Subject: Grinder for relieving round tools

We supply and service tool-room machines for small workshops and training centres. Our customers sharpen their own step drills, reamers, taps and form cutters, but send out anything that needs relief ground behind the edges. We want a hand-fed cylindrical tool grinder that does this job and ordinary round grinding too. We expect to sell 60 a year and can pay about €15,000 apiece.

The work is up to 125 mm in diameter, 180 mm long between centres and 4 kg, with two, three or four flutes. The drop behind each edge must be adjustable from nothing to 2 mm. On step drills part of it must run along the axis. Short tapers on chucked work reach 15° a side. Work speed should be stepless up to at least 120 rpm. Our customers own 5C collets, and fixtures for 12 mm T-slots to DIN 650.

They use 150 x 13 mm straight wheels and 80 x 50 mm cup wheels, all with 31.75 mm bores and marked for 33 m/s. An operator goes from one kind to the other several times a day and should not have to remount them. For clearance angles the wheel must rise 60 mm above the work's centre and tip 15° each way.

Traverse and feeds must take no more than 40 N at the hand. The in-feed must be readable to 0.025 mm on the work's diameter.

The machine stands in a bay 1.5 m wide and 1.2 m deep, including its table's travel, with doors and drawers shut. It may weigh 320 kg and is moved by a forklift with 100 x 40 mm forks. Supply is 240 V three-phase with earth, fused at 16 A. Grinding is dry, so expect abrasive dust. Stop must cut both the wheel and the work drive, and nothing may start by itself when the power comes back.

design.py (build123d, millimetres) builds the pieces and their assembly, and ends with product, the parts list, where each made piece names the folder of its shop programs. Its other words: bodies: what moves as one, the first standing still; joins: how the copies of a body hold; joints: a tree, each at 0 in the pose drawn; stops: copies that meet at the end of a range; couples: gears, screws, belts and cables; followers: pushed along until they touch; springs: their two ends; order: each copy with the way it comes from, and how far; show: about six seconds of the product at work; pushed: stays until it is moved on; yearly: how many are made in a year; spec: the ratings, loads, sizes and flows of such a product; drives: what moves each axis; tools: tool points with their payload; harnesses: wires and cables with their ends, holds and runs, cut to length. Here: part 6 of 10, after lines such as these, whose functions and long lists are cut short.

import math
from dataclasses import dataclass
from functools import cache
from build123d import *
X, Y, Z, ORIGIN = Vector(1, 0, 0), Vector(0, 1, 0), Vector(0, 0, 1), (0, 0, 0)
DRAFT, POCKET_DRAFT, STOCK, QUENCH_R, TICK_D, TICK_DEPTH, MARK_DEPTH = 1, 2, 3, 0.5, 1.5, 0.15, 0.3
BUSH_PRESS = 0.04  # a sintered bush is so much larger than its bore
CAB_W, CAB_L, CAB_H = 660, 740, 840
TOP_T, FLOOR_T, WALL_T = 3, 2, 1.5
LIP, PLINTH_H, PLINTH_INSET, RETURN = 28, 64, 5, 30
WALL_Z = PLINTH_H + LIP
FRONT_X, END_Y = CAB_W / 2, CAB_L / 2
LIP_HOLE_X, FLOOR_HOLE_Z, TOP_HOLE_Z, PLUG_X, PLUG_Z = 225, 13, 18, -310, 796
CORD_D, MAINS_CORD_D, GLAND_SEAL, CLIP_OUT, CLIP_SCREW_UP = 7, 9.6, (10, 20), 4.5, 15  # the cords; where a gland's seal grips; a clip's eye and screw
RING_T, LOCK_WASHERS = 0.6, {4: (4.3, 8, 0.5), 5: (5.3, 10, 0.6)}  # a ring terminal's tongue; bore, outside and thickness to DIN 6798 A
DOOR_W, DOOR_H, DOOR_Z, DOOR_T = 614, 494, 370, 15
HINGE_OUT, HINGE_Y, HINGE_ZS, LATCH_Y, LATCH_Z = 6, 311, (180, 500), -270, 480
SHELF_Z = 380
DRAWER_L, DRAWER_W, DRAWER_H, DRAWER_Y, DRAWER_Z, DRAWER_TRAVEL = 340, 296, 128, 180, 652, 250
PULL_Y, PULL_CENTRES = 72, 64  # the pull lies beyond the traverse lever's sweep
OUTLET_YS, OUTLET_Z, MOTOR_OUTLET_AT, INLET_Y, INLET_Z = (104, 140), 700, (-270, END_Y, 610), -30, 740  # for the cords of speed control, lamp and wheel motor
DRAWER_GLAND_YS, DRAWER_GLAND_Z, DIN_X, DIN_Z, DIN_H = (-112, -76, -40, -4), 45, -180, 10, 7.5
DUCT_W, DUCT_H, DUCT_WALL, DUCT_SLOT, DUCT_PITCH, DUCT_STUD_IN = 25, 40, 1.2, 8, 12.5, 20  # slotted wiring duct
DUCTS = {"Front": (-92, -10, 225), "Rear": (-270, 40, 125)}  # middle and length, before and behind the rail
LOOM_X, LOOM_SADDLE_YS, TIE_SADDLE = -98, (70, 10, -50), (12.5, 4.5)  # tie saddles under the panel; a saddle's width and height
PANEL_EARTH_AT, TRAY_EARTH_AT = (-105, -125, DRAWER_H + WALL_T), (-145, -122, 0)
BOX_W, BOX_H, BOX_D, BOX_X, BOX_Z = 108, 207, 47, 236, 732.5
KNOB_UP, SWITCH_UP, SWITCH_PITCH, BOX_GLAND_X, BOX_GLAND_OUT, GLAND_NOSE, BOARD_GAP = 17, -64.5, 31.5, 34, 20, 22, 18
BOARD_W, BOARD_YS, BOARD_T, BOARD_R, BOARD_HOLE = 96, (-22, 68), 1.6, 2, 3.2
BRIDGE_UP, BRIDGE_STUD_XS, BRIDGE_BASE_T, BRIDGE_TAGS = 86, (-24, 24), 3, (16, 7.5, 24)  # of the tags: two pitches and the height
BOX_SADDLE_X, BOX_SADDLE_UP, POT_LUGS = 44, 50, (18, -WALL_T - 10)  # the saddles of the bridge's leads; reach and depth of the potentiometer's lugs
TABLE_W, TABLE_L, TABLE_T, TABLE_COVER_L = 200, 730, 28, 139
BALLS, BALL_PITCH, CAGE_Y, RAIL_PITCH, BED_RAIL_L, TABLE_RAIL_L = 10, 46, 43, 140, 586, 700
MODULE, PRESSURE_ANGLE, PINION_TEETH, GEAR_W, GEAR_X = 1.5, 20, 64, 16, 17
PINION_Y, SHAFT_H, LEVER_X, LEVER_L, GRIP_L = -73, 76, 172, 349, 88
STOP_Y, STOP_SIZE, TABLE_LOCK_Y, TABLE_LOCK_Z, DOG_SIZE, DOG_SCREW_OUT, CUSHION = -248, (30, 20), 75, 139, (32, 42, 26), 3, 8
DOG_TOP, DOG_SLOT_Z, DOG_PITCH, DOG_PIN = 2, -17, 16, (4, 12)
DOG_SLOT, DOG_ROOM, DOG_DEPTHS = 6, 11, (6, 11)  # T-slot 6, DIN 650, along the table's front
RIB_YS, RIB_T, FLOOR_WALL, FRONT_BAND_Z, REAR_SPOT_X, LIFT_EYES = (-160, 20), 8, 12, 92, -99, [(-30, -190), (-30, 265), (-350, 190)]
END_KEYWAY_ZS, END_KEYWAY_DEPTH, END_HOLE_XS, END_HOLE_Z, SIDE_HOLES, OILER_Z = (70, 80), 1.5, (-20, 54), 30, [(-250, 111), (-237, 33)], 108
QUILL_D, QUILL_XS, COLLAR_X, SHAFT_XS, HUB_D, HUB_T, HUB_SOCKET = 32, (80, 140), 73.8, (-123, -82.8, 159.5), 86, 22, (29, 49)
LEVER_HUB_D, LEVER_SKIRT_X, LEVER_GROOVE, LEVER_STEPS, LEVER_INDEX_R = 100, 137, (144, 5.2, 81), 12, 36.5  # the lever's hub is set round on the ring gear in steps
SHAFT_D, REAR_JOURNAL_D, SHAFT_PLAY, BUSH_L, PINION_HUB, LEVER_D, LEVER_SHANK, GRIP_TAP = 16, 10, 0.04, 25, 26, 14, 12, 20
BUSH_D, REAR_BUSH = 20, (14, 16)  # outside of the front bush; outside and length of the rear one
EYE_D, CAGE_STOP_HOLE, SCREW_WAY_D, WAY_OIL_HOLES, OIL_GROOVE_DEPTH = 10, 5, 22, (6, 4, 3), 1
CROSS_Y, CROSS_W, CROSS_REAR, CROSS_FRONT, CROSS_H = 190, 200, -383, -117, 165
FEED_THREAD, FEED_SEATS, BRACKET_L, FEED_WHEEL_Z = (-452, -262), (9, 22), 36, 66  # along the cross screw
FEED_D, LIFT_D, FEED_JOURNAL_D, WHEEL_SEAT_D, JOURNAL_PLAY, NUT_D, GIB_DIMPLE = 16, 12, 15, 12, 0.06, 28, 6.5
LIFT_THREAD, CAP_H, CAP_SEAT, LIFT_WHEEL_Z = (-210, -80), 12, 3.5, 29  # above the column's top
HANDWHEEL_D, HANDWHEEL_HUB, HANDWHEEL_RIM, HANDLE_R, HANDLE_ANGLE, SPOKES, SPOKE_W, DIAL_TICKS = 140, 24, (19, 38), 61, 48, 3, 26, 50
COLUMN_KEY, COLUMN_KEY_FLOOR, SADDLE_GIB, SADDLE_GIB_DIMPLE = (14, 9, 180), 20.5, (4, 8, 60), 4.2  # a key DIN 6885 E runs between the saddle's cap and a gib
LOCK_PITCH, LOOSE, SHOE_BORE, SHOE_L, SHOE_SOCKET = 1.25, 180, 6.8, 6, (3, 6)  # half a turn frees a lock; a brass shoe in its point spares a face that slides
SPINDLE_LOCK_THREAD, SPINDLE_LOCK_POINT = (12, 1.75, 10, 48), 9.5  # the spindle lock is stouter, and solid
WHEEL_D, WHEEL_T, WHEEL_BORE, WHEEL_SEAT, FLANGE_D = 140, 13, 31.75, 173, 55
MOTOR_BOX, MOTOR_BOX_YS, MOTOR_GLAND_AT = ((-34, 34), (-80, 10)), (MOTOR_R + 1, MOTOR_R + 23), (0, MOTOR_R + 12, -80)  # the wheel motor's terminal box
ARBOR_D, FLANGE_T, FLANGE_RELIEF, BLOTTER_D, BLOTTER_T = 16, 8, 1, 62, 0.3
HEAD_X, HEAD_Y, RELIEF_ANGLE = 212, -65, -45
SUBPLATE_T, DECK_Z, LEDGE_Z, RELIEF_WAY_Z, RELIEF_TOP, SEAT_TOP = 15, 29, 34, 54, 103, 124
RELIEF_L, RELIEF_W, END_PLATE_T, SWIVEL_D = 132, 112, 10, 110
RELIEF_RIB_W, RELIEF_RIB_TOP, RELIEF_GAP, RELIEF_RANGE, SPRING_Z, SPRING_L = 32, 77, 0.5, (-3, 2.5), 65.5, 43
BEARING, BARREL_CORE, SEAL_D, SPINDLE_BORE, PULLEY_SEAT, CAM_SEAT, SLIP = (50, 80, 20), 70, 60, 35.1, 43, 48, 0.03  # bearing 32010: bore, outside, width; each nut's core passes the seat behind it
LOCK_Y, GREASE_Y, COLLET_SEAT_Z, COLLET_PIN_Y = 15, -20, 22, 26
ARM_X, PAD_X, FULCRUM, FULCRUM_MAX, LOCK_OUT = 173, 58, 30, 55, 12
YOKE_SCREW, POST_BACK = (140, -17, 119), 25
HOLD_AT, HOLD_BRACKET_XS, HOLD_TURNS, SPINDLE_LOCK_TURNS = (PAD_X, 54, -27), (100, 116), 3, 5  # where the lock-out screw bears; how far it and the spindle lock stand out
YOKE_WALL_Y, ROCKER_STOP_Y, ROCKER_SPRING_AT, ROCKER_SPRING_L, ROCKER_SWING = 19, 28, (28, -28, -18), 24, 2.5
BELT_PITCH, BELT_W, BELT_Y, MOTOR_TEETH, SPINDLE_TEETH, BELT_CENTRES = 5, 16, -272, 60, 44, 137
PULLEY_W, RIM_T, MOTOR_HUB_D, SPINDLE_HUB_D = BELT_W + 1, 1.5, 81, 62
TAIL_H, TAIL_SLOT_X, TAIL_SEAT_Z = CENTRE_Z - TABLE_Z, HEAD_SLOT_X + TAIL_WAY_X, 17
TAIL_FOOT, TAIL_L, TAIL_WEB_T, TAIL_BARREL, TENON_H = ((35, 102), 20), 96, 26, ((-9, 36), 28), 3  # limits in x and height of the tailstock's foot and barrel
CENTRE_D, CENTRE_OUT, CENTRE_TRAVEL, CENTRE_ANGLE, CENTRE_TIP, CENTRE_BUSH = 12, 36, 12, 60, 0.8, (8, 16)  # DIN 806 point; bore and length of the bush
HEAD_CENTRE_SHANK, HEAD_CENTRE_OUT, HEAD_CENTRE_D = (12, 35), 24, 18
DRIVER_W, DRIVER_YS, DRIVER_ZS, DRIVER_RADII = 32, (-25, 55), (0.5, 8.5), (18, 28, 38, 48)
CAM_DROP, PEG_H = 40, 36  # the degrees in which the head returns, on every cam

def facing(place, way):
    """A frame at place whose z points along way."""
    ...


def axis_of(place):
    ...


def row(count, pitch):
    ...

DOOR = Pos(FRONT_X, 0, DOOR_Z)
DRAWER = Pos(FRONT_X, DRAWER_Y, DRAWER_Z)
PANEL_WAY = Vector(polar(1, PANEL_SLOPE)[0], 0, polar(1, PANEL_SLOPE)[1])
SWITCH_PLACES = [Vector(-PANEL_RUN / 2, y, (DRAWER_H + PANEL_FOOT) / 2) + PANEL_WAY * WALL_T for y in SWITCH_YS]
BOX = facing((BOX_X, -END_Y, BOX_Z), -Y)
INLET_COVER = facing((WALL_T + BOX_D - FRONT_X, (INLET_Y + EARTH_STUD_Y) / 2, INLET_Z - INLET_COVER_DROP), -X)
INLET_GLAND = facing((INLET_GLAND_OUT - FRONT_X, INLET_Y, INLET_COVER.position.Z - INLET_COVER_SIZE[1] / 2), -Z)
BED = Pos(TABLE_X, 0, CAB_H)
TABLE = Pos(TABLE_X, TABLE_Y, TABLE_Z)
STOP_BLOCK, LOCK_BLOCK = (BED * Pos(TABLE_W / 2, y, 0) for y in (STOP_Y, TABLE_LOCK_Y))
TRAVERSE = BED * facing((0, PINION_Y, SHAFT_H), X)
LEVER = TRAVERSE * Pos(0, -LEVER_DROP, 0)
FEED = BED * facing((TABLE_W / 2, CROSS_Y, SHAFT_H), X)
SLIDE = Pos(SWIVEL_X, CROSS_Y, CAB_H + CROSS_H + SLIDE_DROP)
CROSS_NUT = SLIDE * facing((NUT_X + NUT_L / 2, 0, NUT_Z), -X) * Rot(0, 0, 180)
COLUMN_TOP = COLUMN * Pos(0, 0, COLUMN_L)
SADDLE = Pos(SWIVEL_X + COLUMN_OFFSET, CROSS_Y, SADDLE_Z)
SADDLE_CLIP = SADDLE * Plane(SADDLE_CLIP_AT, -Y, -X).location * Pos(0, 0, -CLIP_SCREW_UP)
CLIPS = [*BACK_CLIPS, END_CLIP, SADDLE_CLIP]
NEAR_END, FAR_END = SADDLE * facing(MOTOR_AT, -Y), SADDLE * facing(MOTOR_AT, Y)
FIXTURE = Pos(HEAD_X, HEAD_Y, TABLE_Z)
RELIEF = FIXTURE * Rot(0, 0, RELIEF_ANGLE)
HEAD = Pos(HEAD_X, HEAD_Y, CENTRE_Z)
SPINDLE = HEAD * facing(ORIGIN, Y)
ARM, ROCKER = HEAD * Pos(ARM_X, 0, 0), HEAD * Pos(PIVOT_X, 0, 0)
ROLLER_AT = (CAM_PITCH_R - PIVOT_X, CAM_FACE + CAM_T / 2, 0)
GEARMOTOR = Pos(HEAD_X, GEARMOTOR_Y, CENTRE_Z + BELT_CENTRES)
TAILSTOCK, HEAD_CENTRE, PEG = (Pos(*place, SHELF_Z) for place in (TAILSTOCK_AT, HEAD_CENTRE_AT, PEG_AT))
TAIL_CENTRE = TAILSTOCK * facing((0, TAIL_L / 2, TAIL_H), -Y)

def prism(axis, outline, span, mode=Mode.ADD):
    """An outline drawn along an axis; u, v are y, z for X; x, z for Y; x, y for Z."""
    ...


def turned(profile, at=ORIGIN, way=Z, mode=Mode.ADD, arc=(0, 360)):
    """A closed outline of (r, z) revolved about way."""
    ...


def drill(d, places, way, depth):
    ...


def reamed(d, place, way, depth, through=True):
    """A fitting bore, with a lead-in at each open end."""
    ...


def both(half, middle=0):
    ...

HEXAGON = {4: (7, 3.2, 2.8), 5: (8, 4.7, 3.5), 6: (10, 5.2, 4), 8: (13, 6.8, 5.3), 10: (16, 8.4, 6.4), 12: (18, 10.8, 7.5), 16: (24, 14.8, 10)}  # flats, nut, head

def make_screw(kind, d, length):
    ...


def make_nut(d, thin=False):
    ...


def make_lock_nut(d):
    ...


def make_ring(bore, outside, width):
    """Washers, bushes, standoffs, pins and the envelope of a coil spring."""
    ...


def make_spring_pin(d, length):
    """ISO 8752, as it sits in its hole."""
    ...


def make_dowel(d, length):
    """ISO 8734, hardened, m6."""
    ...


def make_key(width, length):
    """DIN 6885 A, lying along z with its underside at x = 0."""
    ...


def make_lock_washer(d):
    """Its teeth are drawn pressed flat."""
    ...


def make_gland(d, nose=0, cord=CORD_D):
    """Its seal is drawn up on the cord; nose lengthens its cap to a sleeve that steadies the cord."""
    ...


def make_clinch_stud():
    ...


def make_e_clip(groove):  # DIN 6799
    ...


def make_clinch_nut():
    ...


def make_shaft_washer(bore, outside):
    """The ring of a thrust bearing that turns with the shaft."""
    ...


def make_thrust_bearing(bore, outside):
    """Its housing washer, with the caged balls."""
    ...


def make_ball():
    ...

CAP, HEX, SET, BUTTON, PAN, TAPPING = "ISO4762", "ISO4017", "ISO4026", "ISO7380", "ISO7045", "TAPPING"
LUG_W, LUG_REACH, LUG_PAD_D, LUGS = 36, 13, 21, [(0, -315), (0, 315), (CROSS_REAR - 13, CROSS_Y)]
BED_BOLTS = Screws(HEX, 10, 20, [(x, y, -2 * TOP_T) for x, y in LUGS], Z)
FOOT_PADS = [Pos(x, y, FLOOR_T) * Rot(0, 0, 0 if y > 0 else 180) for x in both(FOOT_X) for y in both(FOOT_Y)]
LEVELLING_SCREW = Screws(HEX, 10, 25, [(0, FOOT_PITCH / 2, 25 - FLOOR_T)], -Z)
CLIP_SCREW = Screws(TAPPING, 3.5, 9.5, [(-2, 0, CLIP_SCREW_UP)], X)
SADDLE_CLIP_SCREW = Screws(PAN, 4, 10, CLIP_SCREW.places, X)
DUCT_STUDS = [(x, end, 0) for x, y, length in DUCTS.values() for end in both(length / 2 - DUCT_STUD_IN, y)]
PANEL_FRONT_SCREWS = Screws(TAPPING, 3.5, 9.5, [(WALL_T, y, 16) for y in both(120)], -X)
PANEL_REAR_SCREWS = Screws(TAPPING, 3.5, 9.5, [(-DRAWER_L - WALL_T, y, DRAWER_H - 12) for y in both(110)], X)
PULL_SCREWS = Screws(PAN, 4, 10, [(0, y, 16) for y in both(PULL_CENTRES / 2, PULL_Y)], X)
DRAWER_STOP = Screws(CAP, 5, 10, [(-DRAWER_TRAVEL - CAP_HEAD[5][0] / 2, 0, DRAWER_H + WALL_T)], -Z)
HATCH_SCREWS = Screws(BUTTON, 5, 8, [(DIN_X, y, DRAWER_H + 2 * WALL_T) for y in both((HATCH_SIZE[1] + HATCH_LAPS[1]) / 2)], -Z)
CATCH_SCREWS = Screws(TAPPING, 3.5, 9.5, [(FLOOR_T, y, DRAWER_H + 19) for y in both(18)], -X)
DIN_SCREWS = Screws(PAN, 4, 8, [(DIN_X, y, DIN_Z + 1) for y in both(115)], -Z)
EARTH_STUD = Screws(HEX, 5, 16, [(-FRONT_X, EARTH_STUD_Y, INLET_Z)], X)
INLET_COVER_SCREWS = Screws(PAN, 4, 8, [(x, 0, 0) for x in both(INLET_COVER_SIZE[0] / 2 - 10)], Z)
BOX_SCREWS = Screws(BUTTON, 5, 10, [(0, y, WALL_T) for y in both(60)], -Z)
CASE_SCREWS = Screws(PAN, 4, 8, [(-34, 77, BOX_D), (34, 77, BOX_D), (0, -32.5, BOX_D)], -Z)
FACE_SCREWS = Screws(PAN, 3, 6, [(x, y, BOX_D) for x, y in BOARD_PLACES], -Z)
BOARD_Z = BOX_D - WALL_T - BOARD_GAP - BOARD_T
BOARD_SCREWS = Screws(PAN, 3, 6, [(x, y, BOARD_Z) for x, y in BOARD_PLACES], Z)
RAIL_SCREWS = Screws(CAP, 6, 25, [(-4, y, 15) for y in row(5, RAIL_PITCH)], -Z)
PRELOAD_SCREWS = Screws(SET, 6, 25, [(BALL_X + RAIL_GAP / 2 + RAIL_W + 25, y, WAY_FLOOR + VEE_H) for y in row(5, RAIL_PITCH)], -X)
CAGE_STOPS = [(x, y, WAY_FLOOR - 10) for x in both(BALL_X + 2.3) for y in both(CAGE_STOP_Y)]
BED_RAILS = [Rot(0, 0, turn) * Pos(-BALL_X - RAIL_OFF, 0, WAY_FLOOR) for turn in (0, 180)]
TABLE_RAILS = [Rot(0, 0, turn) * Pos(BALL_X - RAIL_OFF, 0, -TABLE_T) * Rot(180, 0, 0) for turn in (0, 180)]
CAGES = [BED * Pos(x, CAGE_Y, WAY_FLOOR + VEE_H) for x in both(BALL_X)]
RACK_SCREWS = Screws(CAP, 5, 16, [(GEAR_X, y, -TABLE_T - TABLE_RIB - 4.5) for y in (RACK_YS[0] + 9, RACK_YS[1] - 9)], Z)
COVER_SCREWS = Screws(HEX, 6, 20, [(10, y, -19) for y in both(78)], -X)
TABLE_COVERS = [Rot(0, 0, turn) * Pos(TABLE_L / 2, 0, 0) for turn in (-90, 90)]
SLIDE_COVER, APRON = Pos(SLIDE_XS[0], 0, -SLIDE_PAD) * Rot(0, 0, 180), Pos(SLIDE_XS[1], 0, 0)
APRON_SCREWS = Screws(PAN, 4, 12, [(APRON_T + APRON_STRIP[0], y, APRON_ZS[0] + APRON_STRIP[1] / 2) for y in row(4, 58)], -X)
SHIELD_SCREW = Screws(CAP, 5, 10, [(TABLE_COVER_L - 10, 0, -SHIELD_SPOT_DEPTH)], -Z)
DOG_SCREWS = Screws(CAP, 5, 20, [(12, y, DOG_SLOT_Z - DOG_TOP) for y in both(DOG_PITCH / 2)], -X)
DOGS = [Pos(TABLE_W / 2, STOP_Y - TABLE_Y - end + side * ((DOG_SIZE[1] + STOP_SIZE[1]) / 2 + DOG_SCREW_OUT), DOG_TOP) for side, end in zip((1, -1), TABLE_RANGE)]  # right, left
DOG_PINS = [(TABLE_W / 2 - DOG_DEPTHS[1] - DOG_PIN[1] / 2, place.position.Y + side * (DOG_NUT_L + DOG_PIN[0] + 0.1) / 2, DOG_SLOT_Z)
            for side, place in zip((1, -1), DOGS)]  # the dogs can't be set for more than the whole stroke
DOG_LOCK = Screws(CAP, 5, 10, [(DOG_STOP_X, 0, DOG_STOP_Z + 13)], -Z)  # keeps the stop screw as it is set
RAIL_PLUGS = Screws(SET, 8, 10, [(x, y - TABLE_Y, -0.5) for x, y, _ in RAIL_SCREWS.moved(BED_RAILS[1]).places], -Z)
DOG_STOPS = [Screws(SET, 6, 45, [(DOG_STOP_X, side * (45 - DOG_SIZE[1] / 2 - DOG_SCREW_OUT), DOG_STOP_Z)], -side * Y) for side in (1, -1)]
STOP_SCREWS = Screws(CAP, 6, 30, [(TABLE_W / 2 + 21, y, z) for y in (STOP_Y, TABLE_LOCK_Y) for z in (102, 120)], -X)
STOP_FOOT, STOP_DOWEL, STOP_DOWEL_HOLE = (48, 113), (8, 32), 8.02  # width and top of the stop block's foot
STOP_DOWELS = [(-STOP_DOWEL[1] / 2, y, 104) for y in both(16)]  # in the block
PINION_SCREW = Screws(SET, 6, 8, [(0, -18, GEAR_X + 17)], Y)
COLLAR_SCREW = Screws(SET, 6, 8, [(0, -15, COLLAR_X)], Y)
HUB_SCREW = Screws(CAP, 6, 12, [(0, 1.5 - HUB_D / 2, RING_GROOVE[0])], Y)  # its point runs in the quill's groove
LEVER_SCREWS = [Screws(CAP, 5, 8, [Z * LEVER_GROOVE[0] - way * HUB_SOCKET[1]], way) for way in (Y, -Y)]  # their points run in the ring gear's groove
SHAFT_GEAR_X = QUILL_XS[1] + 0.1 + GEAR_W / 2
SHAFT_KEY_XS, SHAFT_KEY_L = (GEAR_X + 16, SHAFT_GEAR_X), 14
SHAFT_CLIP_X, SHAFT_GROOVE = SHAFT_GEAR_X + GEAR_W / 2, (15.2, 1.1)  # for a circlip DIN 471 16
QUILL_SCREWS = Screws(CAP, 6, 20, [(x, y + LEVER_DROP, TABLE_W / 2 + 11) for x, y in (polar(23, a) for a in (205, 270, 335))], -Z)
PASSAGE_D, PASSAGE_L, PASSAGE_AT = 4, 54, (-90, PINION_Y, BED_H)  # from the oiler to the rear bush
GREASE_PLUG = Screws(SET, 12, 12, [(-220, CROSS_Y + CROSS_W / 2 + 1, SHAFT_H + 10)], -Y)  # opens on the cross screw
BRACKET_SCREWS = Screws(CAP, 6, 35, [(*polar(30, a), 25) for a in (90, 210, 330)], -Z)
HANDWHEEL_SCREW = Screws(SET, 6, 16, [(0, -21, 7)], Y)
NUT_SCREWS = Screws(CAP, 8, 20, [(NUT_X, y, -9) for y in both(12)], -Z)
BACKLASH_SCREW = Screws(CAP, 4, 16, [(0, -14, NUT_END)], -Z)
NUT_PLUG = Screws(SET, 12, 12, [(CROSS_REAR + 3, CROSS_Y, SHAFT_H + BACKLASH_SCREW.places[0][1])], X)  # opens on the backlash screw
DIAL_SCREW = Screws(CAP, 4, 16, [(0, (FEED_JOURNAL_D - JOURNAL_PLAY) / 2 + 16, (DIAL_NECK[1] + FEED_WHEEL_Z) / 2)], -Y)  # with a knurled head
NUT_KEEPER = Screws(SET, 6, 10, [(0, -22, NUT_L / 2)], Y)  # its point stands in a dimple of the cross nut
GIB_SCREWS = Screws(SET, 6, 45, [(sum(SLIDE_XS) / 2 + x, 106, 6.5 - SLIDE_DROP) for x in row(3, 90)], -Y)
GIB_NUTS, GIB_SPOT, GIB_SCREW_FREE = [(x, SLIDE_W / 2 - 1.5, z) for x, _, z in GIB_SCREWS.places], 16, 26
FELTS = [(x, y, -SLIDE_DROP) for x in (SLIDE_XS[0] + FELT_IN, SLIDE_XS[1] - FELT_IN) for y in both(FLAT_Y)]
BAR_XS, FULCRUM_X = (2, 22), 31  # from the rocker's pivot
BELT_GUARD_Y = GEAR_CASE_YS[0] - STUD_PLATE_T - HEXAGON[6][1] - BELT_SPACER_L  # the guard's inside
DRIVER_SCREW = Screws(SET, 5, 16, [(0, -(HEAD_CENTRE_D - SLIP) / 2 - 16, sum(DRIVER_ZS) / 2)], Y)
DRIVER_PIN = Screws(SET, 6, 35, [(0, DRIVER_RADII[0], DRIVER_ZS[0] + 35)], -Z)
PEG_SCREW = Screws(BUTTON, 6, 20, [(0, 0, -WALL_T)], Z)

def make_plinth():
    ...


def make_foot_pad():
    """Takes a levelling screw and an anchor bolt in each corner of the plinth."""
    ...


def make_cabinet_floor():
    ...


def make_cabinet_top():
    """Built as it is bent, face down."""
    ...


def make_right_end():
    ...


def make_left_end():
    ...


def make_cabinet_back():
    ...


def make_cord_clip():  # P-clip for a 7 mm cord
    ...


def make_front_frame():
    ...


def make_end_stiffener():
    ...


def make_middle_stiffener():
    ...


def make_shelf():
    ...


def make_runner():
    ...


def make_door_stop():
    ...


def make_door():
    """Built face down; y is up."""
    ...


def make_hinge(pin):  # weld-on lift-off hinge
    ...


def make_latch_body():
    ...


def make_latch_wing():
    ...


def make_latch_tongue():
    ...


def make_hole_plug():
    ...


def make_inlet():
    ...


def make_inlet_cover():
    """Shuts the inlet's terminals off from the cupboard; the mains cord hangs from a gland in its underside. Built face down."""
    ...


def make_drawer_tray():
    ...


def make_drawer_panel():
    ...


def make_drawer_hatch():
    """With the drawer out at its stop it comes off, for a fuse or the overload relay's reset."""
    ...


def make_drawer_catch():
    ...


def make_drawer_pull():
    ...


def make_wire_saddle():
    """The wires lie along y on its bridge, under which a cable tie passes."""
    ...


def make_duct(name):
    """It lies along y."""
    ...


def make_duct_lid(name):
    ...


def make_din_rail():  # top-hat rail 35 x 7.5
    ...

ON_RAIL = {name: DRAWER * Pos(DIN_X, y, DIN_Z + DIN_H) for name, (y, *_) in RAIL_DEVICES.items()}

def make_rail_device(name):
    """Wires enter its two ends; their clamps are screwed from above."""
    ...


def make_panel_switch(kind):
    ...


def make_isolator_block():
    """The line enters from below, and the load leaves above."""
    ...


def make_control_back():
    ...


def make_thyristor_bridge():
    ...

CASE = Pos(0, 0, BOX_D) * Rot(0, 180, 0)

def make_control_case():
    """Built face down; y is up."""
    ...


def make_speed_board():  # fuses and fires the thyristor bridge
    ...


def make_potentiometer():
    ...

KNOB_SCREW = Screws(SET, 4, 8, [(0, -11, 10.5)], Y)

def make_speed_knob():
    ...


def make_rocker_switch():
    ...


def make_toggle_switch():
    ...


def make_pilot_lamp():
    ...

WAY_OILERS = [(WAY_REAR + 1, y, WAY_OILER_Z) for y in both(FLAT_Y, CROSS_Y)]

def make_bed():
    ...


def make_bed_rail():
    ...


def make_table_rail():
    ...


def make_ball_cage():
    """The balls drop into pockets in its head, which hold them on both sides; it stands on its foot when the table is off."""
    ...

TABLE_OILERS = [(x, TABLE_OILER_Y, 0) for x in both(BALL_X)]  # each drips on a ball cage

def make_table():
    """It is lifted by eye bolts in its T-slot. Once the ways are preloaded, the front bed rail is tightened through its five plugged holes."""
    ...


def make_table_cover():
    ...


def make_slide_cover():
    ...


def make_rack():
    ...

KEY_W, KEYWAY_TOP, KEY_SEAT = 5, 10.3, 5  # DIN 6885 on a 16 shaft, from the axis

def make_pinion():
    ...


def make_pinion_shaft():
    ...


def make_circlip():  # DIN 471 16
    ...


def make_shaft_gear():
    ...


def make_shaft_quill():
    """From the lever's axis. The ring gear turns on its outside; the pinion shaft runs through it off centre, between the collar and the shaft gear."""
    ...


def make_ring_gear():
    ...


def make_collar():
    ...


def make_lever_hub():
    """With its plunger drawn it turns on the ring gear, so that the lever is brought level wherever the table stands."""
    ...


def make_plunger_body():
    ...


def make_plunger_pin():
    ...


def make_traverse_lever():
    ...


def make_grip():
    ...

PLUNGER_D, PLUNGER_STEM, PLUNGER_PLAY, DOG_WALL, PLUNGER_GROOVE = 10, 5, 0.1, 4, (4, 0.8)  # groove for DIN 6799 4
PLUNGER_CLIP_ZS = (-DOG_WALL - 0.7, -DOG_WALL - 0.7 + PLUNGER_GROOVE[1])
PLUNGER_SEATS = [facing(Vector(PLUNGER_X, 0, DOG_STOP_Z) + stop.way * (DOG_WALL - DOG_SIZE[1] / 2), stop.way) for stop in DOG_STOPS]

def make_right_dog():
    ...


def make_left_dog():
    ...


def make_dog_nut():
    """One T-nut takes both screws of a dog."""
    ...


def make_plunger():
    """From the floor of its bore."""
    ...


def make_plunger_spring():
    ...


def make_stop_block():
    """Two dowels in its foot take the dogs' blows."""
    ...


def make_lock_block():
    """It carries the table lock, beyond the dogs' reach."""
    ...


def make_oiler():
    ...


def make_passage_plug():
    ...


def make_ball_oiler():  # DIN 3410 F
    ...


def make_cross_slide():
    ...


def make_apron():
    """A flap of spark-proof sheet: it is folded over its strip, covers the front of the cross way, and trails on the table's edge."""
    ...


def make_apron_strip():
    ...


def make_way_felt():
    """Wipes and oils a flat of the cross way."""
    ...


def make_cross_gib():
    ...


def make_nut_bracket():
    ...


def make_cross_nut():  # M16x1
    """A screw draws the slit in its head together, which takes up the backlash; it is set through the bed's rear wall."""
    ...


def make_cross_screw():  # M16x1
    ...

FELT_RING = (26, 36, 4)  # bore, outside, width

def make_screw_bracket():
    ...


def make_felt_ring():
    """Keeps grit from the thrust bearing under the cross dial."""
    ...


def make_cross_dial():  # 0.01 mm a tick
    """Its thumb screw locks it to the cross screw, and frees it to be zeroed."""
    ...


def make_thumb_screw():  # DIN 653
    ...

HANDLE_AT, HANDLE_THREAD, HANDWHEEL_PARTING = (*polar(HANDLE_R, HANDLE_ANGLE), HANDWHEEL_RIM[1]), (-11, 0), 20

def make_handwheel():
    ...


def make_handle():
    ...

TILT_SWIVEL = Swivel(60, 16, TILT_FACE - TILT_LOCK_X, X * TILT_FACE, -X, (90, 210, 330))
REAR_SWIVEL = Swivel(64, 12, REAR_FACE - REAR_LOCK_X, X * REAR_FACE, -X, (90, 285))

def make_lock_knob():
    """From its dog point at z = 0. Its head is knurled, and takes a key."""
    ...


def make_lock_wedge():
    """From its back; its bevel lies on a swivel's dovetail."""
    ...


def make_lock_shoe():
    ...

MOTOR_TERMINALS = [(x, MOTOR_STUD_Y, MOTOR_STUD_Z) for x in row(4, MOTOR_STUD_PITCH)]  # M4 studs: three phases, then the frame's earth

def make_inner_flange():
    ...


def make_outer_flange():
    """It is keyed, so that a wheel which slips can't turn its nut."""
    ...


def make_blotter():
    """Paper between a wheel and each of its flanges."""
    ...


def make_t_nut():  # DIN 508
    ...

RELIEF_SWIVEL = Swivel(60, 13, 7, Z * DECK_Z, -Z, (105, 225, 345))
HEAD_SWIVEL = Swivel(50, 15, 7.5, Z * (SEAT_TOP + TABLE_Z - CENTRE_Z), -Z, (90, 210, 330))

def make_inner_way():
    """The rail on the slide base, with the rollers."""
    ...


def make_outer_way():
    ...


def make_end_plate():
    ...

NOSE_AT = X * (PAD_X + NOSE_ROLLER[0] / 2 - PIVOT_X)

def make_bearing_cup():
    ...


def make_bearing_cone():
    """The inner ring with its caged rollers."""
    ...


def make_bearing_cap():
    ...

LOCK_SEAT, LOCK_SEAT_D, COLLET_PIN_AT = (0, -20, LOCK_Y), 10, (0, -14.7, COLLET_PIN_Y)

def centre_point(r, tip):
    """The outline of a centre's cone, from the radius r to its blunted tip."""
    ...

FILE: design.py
def make_head_centre():
    """From its shoulder; the shank goes in the 5C collet or the chuck."""
    (d, length), r = HEAD_CENTRE_SHANK, (HEAD_CENTRE_D - SLIP) / 2
    with BuildPart() as centre:
        turned([(0, -length), (d / 2, -length, -1), (d / 2, 0, QUENCH_R), (r, 0, -0.3), *centre_point(r, HEAD_CENTRE_OUT)])
    return centre.part


def make_driver():
    """It sits on the head centre. Its pin drives the carrier on work between centres, from whichever hole clears the work."""
    half, (tail, tip) = DRIVER_W / 2, DRIVER_YS
    with BuildPart() as driver:
        prism("Z", [(-half, tail, 8), (half, tail, 8), (half, 10, 20), (half / 2, tip, 7), (-half / 2, tip, 7), (-half, 10, 20)], DRIVER_ZS)
        reamed(HEAD_CENTRE_D, Z * DRIVER_ZS[0], Z, DRIVER_ZS[1] - DRIVER_ZS[0])
        drill(DRIVER_PIN.d, [Y * r for r in DRIVER_RADII], Z, DRIVER_ZS[1])
        DRIVER_SCREW.moved(Pos(0, -1, 0)).tap()
    return driver.part


def make_cam_peg():
    r = (CAM_SEAT - 1) / 2
    with BuildPart() as peg:
        turned([(0, 0), (r, 0, -0.5), (r, PEG_H, -3), (0, PEG_H)])
        PEG_SCREW.tap()
    return peg.part


# ---------------------------------------------------------------- places that the assembly and the joints share
TURNED_OVER = Rot(180, 0, 0)
DOOR_HINGE = Pos(FRONT_X + HINGE_OUT, HINGE_Y, DOOR_Z)
LATCH = facing((FRONT_X, LATCH_Y, LATCH_Z), X)
INLET = facing((-FRONT_X, INLET_Y, INLET_Z), -X)
OUTLETS = [*[facing((-FRONT_X, y, OUTLET_Z), -X) for y in OUTLET_YS], facing(MOTOR_OUTLET_AT, Y)]
DRAWER_GLANDS = [DRAWER * facing((-DRAWER_L, y, DRAWER_GLAND_Z), -X) for y in DRAWER_GLAND_YS]
SWITCHES = [DRAWER * facing(p, PANEL_WAY) for p in SWITCH_PLACES]
BOX_GLANDS = [BOX * facing((x, -BOX_H / 2, BOX_GLAND_OUT), -Y) for x in both(BOX_GLAND_X)]
BOX_EARTH, PANEL_EARTH, TRAY_EARTH = BOX * facing((0, -BOX_H / 2, BOX_GLAND_OUT), Y), DRAWER * facing(PANEL_EARTH_AT, -Z), DRAWER * Pos(*TRAY_EARTH_AT)
CABINET_EARTH, EARTH_NUT_Z = facing(EARTH_STUD.places[0], EARTH_STUD.way), WALL_T + 0.8
RING_SEATS = {4: EARTH_NUT_Z + HEXAGON[4][1], 5: WALL_T + HEXAGON[5][1]}  # the top of an earth stud's first nut, by its size
MOTOR_STUDS = [NEAR_END * facing(place, Y) for place in MOTOR_TERMINALS]
# on the ring terminals lies a lock washer, and on that the nut
ON_TRAY_RING, ON_PANEL_RING, ON_CASE_RINGS, ON_INLET_RINGS = (stud * Pos(0, 0, RING_SEATS[d] + rings * RING_T) for stud, d, rings in (
    (TRAY_EARTH, 4, 1), (PANEL_EARTH, 4, 1), (BOX_EARTH, 4, 2), (CABINET_EARTH, 5, 2)))
ON_WASHER = {d: Pos(0, 0, thick) for d, (_, _, thick) in LOCK_WASHERS.items()}
WIRE_SADDLES = [*[DRAWER * Pos(LOOM_X, y, DRAWER_H) * TURNED_OVER for y in LOOM_SADDLE_YS], *[BOX * Pos(x, BOX_SADDLE_UP, WALL_T) for x in both(BOX_SADDLE_X)]]
ON_TRAY = {name: DRAWER * Pos(x, y, WALL_T) for name, (x, y, _) in DUCTS.items()}
BOARD = BOX * Pos(0, 0, BOARD_Z + BOARD_T) * Rot(0, 180, 0)  # its parts face the back, and lie open when the case is lifted off
BEHIND_WALL = Pos(0, 0, -WALL_T) * TURNED_OVER
DIAL = BOX * Pos(0, KNOB_UP, BOX_D)
PILOT = BOX * Pos(0, SWITCH_UP, BOX_D)
PLUNGERS = [TABLE * place * seat for place, seat in zip(DOGS, PLUNGER_SEATS)]
MOTOR_GLAND = NEAR_END * facing(MOTOR_GLAND_AT, -Z)
FEED_BEARINGS = [FEED * facing((0, 0, z), way) for z, way in zip(FEED_SEATS, (-Z, Z))]
CROSS_WHEEL, LIFT_WHEEL = FEED * Pos(0, 0, FEED_WHEEL_Z), COLUMN_TOP * Pos(0, 0, LIFT_WHEEL_Z)
WHEEL_ENDS = (NEAR_END, FAR_END)
LEVER_PLUNGER = LEVER * Pos(LEVER_INDEX_R, 0, LEVER_X + HUB_T / 2)
CLAMP_HUB = FIXTURE * facing(YOKE_SCREW, -Y) * Rot(0, 0, 15)
ROLLER = ROCKER * facing(ROLLER_AT, Y)
FULCRUM_ROLLER = ROCKER * Pos(NOSE_AT + Y * FULCRUM)
FULCRUM_SCREW = ROCKER * facing((FULCRUM_X, 0, 0), Y)
PULLEY = SPINDLE * Pos(0, 0, BELT_Y - HEAD_Y)
BELT_GUARD = GEARMOTOR * facing((0, BELT_GUARD_Y, -BELT_CENTRES), -Y)
SPRING = RELIEF * facing((RELIEF_L / 2 - SPRING_L, 0, SPRING_Z), X)
CENTRE_SPRING = TAIL_CENTRE * Pos(0, 0, CENTRE_BUSH[1])
ROCKER_SPRING = ROCKER * facing(ROCKER_SPRING_AT, X)
WEDGES = {"tilt lock": TILT_SWIVEL.wedges(SADDLE), "rear lock": REAR_SWIVEL.wedges(SADDLE), "relief lock": RELIEF_SWIVEL.wedges(FIXTURE),
          "head lock": HEAD_SWIVEL.wedges(HEAD * Rot(0, 0, RELIEF_ANGLE))}
# Each lock knob: its place, the body that it screws into, and that piece with its frame
LOCKS = {"height lock": (SADDLE * facing((0, COLUMN_KEY_FLOOR + COLUMN_KEY[1] + SHOE_L, 0), Y), "saddle", "Saddle", SADDLE),
         "tilt lock": (WEDGES["tilt lock"][0], "saddle", "Saddle cap", SADDLE),
         "rear lock": (WEDGES["rear lock"][0], "rear bracket", "Rear bracket", SADDLE),
         "relief lock": (WEDGES["relief lock"][0], "fixture", "Fixture base", FIXTURE),
         "head lock": (WEDGES["head lock"][0], "relief slide", "Swivel seat", RELIEF * Pos(0, 0, RELIEF_TOP)),
         "table lock": (LOCK_BLOCK * facing((SHOE_L + LOCK_PITCH * LOOSE / 360, 0, TABLE_LOCK_Z), X), "frame", "Lock block", LOCK_BLOCK),
         "centre lock": (TAILSTOCK * facing(((CENTRE_D - SLIP) / 2 + SHOE_L, -TAIL_L / 4, TAIL_H), X), "frame", "Tailstock", TAILSTOCK)}
SHOD_LOCKS, OPEN_LOCKS = ("height lock", "table lock", "centre lock"), {"table lock": LOOSE}
SPINDLE_LOCK = HEAD * Pos(0, LOCK_Y, SPINDLE_LOCK_TURNS * SPINDLE_LOCK_THREAD[1] - LOCK_SEAT[1])
LOCK_OUT_SCREW = HEAD * facing(Vector(HOLD_AT) + X * HOLD_TURNS * LOCK_PITCH, X)
RIM_ZS = (-PULLEY_W / 2 - RIM_T, PULLEY_W / 2)
OUTER_FLANGE_Z = WHEEL_SEAT + WHEEL_T + 2 * BLOTTER_T


def lock_axes(name):
    """The point and the way out of a lock knob, and of its wedge screws, in the piece that they screw into."""
    knob, *_, frame = LOCKS[name]
    return [((frame.inverse() * place).position, axis_of(frame.inverse() * place)) for place in WEDGES.get(name, [knob])]


if __name__ == "__main__":
    foot_pad, cord_clip, wire_saddle, ball_oiler, way_felt = make_foot_pad(), make_cord_clip(), make_wire_saddle(), make_ball_oiler(), make_way_felt()
    end_stiffener, runner, hinge_pin, hinge_cap = make_end_stiffener(), make_runner(), make_hinge(True), make_hinge(False)
    bed_rail, table_rail, cage, plunger, oiler, lock_shoe = make_bed_rail(), make_table_rail(), make_ball_cage(), make_plunger(), make_oiler(), make_lock_shoe()
    table_cover, handwheel, handle, lock_knob, lock_wedge = make_table_cover(), make_handwheel(), make_handle(), make_lock_knob(), make_lock_wedge()
    inner_flange, outer_flange, t_nut, end_plate = make_inner_flange(), make_outer_flange(), make_t_nut(), make_end_plate()
    bearing_cup, bearing_cone, bearing_cap, blotter = make_bearing_cup(), make_bearing_cone(), make_bearing_cap(), make_blotter()
    inner_way, outer_way = make_inner_way(), make_outer_way()
    assembly = Compound(children=[
        Location() * make_plinth(),  # Plinth-1
        *[place * foot_pad for place in FOOT_PADS],  # Foot pad
        *[screw for place in FOOT_PADS for screw in LEVELLING_SCREW.at(place)],  # Levelling screw
        Pos(0, 0, PLINTH_H) * make_cabinet_floor(),  # Cabinet floor-1
        Pos(0, -END_Y, WALL_Z) * make_left_end(),  # Left end-1
        Pos(0, END_Y, WALL_Z) * Rot(0, 0, 180) * make_right_end(),  # Right end-1
        Pos(-FRONT_X, 0, WALL_Z) * make_cabinet_back(),  # Cabinet back-1
        Pos(FRONT_X, 0, WALL_Z) * make_front_frame(),  # Front frame-1
        Pos(0, 0, CAB_H) * TURNED_OVER * make_cabinet_top(),  # Cabinet top-1
        *[Pos(0, y, CAB_H - TOP_T) * TURNED_OVER * end_stiffener for _, y in LUGS[:2]],  # End stiffener
        Pos(0, CROSS_Y, CAB_H - TOP_T) * TURNED_OVER * make_middle_stiffener(),  # Middle stiffener-1
        Pos(0, 0, SHELF_Z) * TURNED_OVER * make_shelf(),  # Shelf-1
        *[Pos(0, DRAWER_Y + side * (DRAWER_W / 2 + 4), DRAWER_Z + DRAWER_H / 2 + 1.25) * Rot(side * 90, 0, 0) * runner for side in (-1, 1)],  # Runner
        Pos(FRONT_X, -DOOR_W / 2 - 8, LATCH_Z) * make_door_stop(),  # Door stop-1
        DOOR * Plane(ORIGIN, -Y, -X).location * make_door(),  # Door-1
        *[Pos(FRONT_X + HINGE_OUT, HINGE_Y, z) * hinge_pin for z in HINGE_ZS],  # Hinge pin leaf
        *[Pos(FRONT_X + HINGE_OUT, HINGE_Y, z) * hinge_cap for z in HINGE_ZS],  # Hinge door leaf
        LATCH * make_latch_body(),  # Latch body-1
        LATCH * make_latch_wing(),  # Latch wing-1
        LATCH * BEHIND_WALL * make_nut(16, True),  # Latch nut-1
        LATCH * Pos(0, 0, -DOOR_T - 5) * make_latch_tongue(),  # Latch tongue-1
        LATCH * Pos(0, 0, -DOOR_T - 5) * TURNED_OVER * make_screw(CAP, 5, 10),  # Tongue screw-1
        facing((PLUG_X, -END_Y, PLUG_Z), -Y) * make_hole_plug(),  # Hole plug-1
        INLET * make_inlet(),  # Mains inlet-1
        INLET * BEHIND_WALL * make_ring(32, 42, 6),  # Inlet nut-1
        *[place * make_gland(16) for place in OUTLETS],  # Back gland
        *[place * BEHIND_WALL * make_nut(16, True) for place in OUTLETS],  # Back gland nut
        *EARTH_STUD.at(),  # Earth stud
        *[place * make_nut(5) for place in (CABINET_EARTH * Pos(0, 0, WALL_T), ON_INLET_RINGS * ON_WASHER[5])],  # Earth nut

        ON_INLET_RINGS * make_lock_washer(5),  # Earth lock washer-1
        *[facing((-FRONT_X, y, z), X) * make_ring(4, 7.1, BOX_D) for _, y, z in INLET_COVER_SCREWS.moved(INLET_COVER).places],  # Inlet standoff
        INLET_COVER * make_inlet_cover(),  # Inlet cover-1
        *INLET_COVER_SCREWS.at(INLET_COVER),  # Inlet cover screw
        INLET_GLAND * make_gland(16, cord=MAINS_CORD_D),  # Inlet gland-1
        INLET_GLAND * BEHIND_WALL * make_nut(16, True),  # Inlet gland nut-1
        *[place * cord_clip for place in CLIPS[:-1]],  # Cord clip
        SADDLE_CLIP * cord_clip,  # Saddle cord clip-1
        *[screw for place in CLIPS[:-1] for screw in CLIP_SCREW.at(place)],  # Clip screw
        *SADDLE_CLIP_SCREW.at(SADDLE_CLIP),  # Saddle clip screw

        DRAWER * Pos(-DRAWER_L / 2, 0, 0) * make_drawer_tray(),  # Drawer tray-1
        DRAWER * make_drawer_panel(),  # Drawer panel-1
        *PANEL_FRONT_SCREWS.at(DRAWER),  # Panel front screw
        *PANEL_REAR_SCREWS.at(DRAWER),  # Panel rear screw
        DRAWER * make_drawer_hatch(),  # Drawer hatch-1
        *HATCH_SCREWS.at(DRAWER),  # Hatch screw
        *HATCH_SCREWS.under(DRAWER, 2 * WALL_T, make_clinch_nut()),  # Hatch nut
        DRAWER * Pos(WALL_T, PULL_Y, PULL_SCREWS.places[0][2]) * make_drawer_pull(),  # Drawer pull-1
        *PULL_SCREWS.at(DRAWER),  # Pull screw
        DRAWER * make_drawer_catch(),  # Drawer catch-1
        *CATCH_SCREWS.at(DRAWER),  # Catch screw
        *DRAWER_STOP.at(DRAWER),  # Drawer stop screw
        *DRAWER_STOP.under(DRAWER, WALL_T, make_clinch_nut()),  # Drawer stop nut
        PANEL_EARTH * make_clinch_stud(),  # Panel earth stud-1
        *[place * make_nut(4) for place in (PANEL_EARTH * Pos(0, 0, EARTH_NUT_Z), ON_PANEL_RING * ON_WASHER[4])],  # Panel earth nut
        ON_PANEL_RING * make_lock_washer(4),  # Panel lock washer-1
        PANEL_EARTH * Pos(0, 0, WALL_T) * make_ring(4.3, 9, 0.8),  # Panel earth washer-1
        TRAY_EARTH * make_clinch_stud(),  # Tray earth stud-1
        *[place * make_nut(4) for place in (TRAY_EARTH * Pos(0, 0, EARTH_NUT_Z), ON_TRAY_RING * ON_WASHER[4])],  # Tray earth nut
        ON_TRAY_RING * make_lock_washer(4),  # Tray lock washer-1
        TRAY_EARTH * Pos(0, 0, WALL_T) * make_ring(4.3, 9, 0.8),  # Tray earth washer-1
        *[place * wire_saddle for place in WIRE_SADDLES[:len(LOOM_SADDLE_YS)]],  # Wire saddle
        *[place * wire_saddle for place in WIRE_SADDLES[len(LOOM_SADDLE_YS):]],  # Box wire saddle
        *[DRAWER * Pos(*place) * make_clinch_stud() for place in DUCT_STUDS],  # Duct stud
        *[DRAWER * Pos(x, y, WALL_T + DUCT_WALL) * make_ring(4.3, 9, 0.8) for x, y, _ in DUCT_STUDS],  # Duct washer
        *[DRAWER * Pos(x, y, EARTH_NUT_Z + DUCT_WALL) * make_nut(4) for x, y, _ in DUCT_STUDS],  # Duct nut
        ON_TRAY["Front"] * make_duct("Front"),  # Front duct-1
        ON_TRAY["Rear"] * make_duct("Rear"),  # Rear duct-1
        ON_TRAY["Front"] * Pos(0, 0, DUCT_H) * make_duct_lid("Front"),  # Front duct lid-1
        ON_TRAY["Rear"] * Pos(0, 0, DUCT_H) * make_duct_lid("Rear"),  # Rear duct lid-1
        DRAWER * Pos(DIN_X, 0, DIN_Z) * make_din_rail(),  # DIN rail-1
        *DIN_SCREWS.at(DRAWER),  # DIN rail screw
        *[DRAWER * Pos(x, y, 0) * make_ring(4, 7.1, DIN_Z) for x, y, _ in DIN_SCREWS.places],  # DIN rail standoff
        ON_RAIL["Motor fuses"] * make_rail_device("Motor fuses"),  # Motor fuses-1
        ON_RAIL["Branch fuses"] * make_rail_device("Branch fuses"),  # Branch fuses-1
        ON_RAIL["Starter"] * make_rail_device("Starter"),  # Starter-1
        ON_RAIL["Terminals"] * make_rail_device("Terminals"),  # Terminals-1
        SWITCHES[0] * make_panel_switch("rotary"),  # Isolator-1
        SWITCHES[0] * make_isolator_block(),  # Isolator block-1
        SWITCHES[1] * make_panel_switch("button"),  # Start button-1
        SWITCHES[2] * make_panel_switch("button"),  # Stop button-1
        SWITCHES[3] * make_panel_switch("mushroom"),  # Emergency stop-1
        *[place * BEHIND_WALL * make_ring(22, 29, 6) for place in SWITCHES],  # Switch nut
        DRAWER_GLANDS[0] * make_gland(16, cord=MAINS_CORD_D),  # Mains gland-1
        *[place * make_gland(16) for place in DRAWER_GLANDS[1:]],  # Drawer gland
        *[place * BEHIND_WALL * make_nut(16, True) for place in DRAWER_GLANDS],  # Drawer gland nut

        BOX * make_control_back(),  # Control back-1
        *[BOX * Pos(x, BRIDGE_UP, 0) * make_clinch_stud() for x in BRIDGE_STUD_XS],  # Bridge stud
        BOX * Pos(0, BRIDGE_UP, WALL_T) * make_thyristor_bridge(),  # Thyristor bridge-1
        *[BOX * Pos(x, BRIDGE_UP, WALL_T + BRIDGE_BASE_T) * make_nut(4) for x in BRIDGE_STUD_XS],  # Bridge nut
        *BOX_SCREWS.at(BOX),  # Control back screw
        *BOX_SCREWS.under(BOX, 2 * WALL_T, make_nut(5)),  # Control back nut
        *[BOX * Pos(x, y, 0) * make_ring(4, 7.1, BOX_D - WALL_T) for x, y, _ in CASE_SCREWS.places],  # Case standoff
        BOX * CASE * make_control_case(),  # Control case-1
        *CASE_SCREWS.at(BOX),  # Case screw
        BOX_EARTH * make_clinch_stud(),  # Case earth stud-1
        *[place * make_nut(4) for place in (BOX_EARTH * Pos(0, 0, EARTH_NUT_Z), ON_CASE_RINGS * ON_WASHER[4])],  # Case earth nut
        ON_CASE_RINGS * make_lock_washer(4),  # Case lock washer-1
        BOX_EARTH * Pos(0, 0, WALL_T) * make_ring(4.3, 9, 0.8),  # Case earth washer-1
        *FACE_SCREWS.at(BOX),  # Face screw
        *FACE_SCREWS.under(BOX, WALL_T, make_ring(3, 6, BOARD_GAP)),  # Board spacer
        BOARD * make_speed_board(),  # Speed board-1
        *BOARD_SCREWS.at(BOX),  # Board screw
        DIAL * make_potentiometer(),  # Potentiometer-1
        DIAL * Pos(0, 0, -8) * make_ring(0, 6, 23),  # Potentiometer shaft-1
        DIAL * make_nut(10, True),  # Potentiometer nut-1
        DIAL * Pos(0, 0, 1) * make_speed_knob(),  # Speed knob-1
        *KNOB_SCREW.at(DIAL * Pos(0, 0, 1)),  # Knob screw
        PILOT * Pos(-SWITCH_PITCH, 0, 0) * Rot(0, 0, 90) * make_rocker_switch(),  # Direction switch-1
        PILOT * Pos(SWITCH_PITCH, 0, 0) * Rot(0, 0, 90) * make_toggle_switch(),  # Power switch-1
        PILOT * Pos(SWITCH_PITCH, 0, 0) * make_nut(6, True),  # Toggle nut-1
        PILOT * make_pilot_lamp(),  # Pilot lamp-1
        PILOT * BEHIND_WALL * make_nut(12, True),  # Pilot nut-1
        BOX_GLANDS[0] * make_gland(12),  # Control gland-1
        BOX_GLANDS[1] * make_gland(12, GLAND_NOSE),  # Sleeved gland-1
        *[place * BEHIND_WALL * make_nut(12, True) for place in BOX_GLANDS],  # Control gland nut

        BED * make_bed(),  # Bed-1
        *BED_BOLTS.at(BED),  # Bed bolt
        *[BED * place * bed_rail for place in BED_RAILS],  # Bed rail
        *[screw for place in BED_RAILS for screw in RAIL_SCREWS.at(BED * place)],  # Bed rail screw
        *PRELOAD_SCREWS.at(BED),  # Preload screw
        *[BED * facing((TABLE_W / 2, y, z), X) * make_nut(6, True) for _, y, z in PRELOAD_SCREWS.places],  # Preload nut
        *[BED * Pos(*place) * make_spring_pin(CAGE_STOP_HOLE, 24) for place in CAGE_STOPS],  # Cage stop
        *[place * Rot(0, 0, turn) * cage for place, turn in zip(CAGES, (0, 180))],  # Ball cage
        *[place * Pos(0, y, 0) * make_ball() for place in CAGES for y in row(BALLS, BALL_PITCH)],  # Way ball
        TABLE * make_table(),  # Table-1
        *[TABLE * place * table_rail for place in TABLE_RAILS],  # Table rail
        *[screw for place in TABLE_RAILS for screw in RAIL_SCREWS.at(TABLE * place)],  # Table rail screw
        TABLE * make_rack(),  # Rack-1
        *RACK_SCREWS.at(TABLE),  # Rack screw
        *[TABLE * place * table_cover for place in TABLE_COVERS],  # Table cover
        *[screw for place in TABLE_COVERS for screw in COVER_SCREWS.at(TABLE * place)],  # Table cover screw
        *[screw for place in TABLE_COVERS for screw in SHIELD_SCREW.at(TABLE * place)],  # Shield screw
        *[TABLE * Pos(*place) * ball_oiler for place in TABLE_OILERS],  # Table oiler
        TABLE * DOGS[0] * make_right_dog(),  # Right dog-1
        TABLE * DOGS[1] * make_left_dog(),  # Left dog-1
        *[place * plunger for place in PLUNGERS],  # Plunger
        *[place * make_plunger_spring() for place in PLUNGERS],  # Plunger spring
        *[place * Pos(0, 0, PLUNGER_CLIP_ZS[0]) * Rot(0, 0, 180) * make_e_clip(PLUNGER_GROOVE[0]) for place in PLUNGERS],  # Plunger clip
        *[screw for place in DOGS for screw in DOG_SCREWS.at(TABLE * place)],  # Dog screw
        *[screw for place, stop in zip(DOGS, DOG_STOPS) for screw in stop.at(TABLE * place)],  # Dog stop screw
        *[screw for place in DOGS for screw in DOG_LOCK.at(TABLE * place)],  # Dog lock screw
        *[TABLE * place * Plane((-DOG_DEPTHS[0], 0, DOG_SLOT_Z - DOG_TOP), Z, X).location * make_dog_nut() for place in DOGS],  # Dog nut
        *[TABLE * facing(place, X) * make_spring_pin(*DOG_PIN) for place in DOG_PINS],  # Dog pin
        *RAIL_PLUGS.at(TABLE),  # Rail plug
        STOP_BLOCK * make_stop_block(),  # Stop block-1
        *[STOP_BLOCK * facing(p, X) * make_dowel(*STOP_DOWEL) for p in STOP_DOWELS],  # Stop dowel
        LOCK_BLOCK * make_lock_block(),  # Lock block-1
        *STOP_SCREWS.at(BED),  # Stop block screw
        TRAVERSE * Pos(0, 0, REAR_SPOT_X) * make_ring(REAR_JOURNAL_D, REAR_BUSH[0] + BUSH_PRESS, REAR_BUSH[1]),  # Rear bush-1
        LEVER * make_shaft_quill(),  # Shaft quill-1
        *QUILL_SCREWS.at(LEVER),  # Quill screw
        TRAVERSE * Pos(0, 0, QUILL_XS[1] - BUSH_L) * make_ring(SHAFT_D, BUSH_D + BUSH_PRESS, BUSH_L),  # Front bush-1
        BED * facing((REAR_SPOT_X, PINION_Y, OILER_Z), -X) * oiler,  # Bed oiler-1
        BED * Pos(*PASSAGE_AT) * make_passage_plug(),  # Passage plug-1
        *GREASE_PLUG.at(BED),  # Grease plug
        *NUT_PLUG.at(BED),  # Nut plug
        *[BED * facing(place, -X) * ball_oiler for place in WAY_OILERS],  # Way oiler
        TRAVERSE * make_pinion_shaft(),  # Pinion shaft-1
        *[TRAVERSE * Rot(0, 0, -90) * Pos(KEY_SEAT, 0, x) * make_key(KEY_W, SHAFT_KEY_L) for x in SHAFT_KEY_XS],  # Shaft key
        TRAVERSE * Pos(0, 0, GEAR_X) * make_pinion(),  # Pinion-1
        *PINION_SCREW.at(TRAVERSE),  # Pinion screw
        TRAVERSE * Pos(0, 0, COLLAR_X) * make_collar(),  # Collar-1
        *COLLAR_SCREW.at(TRAVERSE),  # Collar screw
        TRAVERSE * Pos(0, 0, SHAFT_GEAR_X) * make_shaft_gear(),  # Shaft gear-1
        TRAVERSE * Pos(0, 0, SHAFT_CLIP_X) * make_circlip(),  # Shaft circlip-1
        LEVER * make_ring_gear(),  # Ring gear-1
        LEVER * Pos(0, 0, LEVER_X) * make_lever_hub(),  # Lever hub-1
        *[screw for screws in LEVER_SCREWS for screw in screws.at(LEVER)],  # Lever hub screw
        LEVER_PLUNGER * make_plunger_body(),  # Lever plunger-1
        LEVER_PLUNGER * make_plunger_pin(),  # Lever plunger pin-1
        *HUB_SCREW.at(LEVER),  # Hub screw
        LEVER * facing((0, 0, LEVER_X), -X) * make_traverse_lever(),  # Traverse lever-1
        LEVER * facing((GRIP_L - LEVER_L, 0, LEVER_X), -X) * make_grip(),  # Grip-1

        SLIDE * make_cross_slide(),  # Cross slide-1
        SLIDE * make_cross_gib(),  # Cross gib-1
        *GIB_SCREWS.at(SLIDE),  # Gib screw
        *[SLIDE * facing(place, Y) * make_nut(6, True) for place in GIB_NUTS],  # Gib nut
        *[SLIDE * Pos(*place) * way_felt for place in FELTS],  # Way felt
        SLIDE * SLIDE_COVER * make_slide_cover(),  # Slide cover-1
        *COVER_SCREWS.at(SLIDE * SLIDE_COVER),  # Slide cover screw
        SLIDE * APRON * make_apron(),  # Apron-1
        SLIDE * APRON * make_apron_strip(),  # Apron strip-1
        *APRON_SCREWS.at(SLIDE * APRON),  # Apron screw
        SLIDE * make_nut_bracket(),  # Nut bracket-1
        *NUT_SCREWS.at(SLIDE),  # Nut bracket screw
        CROSS_NUT * make_cross_nut(),  # Cross nut-1
        *BACKLASH_SCREW.at(CROSS_NUT),  # Backlash screw
        *NUT_KEEPER.at(CROSS_NUT),  # Cross nut screw
        FEED * make_cross_screw(),  # Cross screw-1
        FEED * make_screw_bracket(),  # Screw bracket-1
        *BRACKET_SCREWS.at(FEED),  # Bracket screw
        *[place * make_thrust_bearing(FEED_JOURNAL_D, 28) for place in FEED_BEARINGS],  # Feed bearing
        *[place * make_shaft_washer(FEED_JOURNAL_D, 28) for place in FEED_BEARINGS],  # Feed bearing washer
        FEED * Pos(0, 0, BRACKET_L - FELT_RING[2]) * make_felt_ring(),  # Felt ring-1
        FEED * make_cross_dial(),  # Cross dial-1
        FEED * facing(DIAL_SCREW.places[0], -DIAL_SCREW.way) * make_thumb_screw(),  # Dial screw-1
        CROSS_WHEEL * handwheel,  # Cross handwheel-1
        CROSS_WHEEL * Pos(*HANDLE_AT) * handle,  # Cross handle-1
        *HANDWHEEL_SCREW.at(CROSS_WHEEL),  # Cross wheel screw
        CROSS_WHEEL * Pos(0, 0, HANDWHEEL_HUB) * make_lock_nut(10),  # Cross wheel nut-1
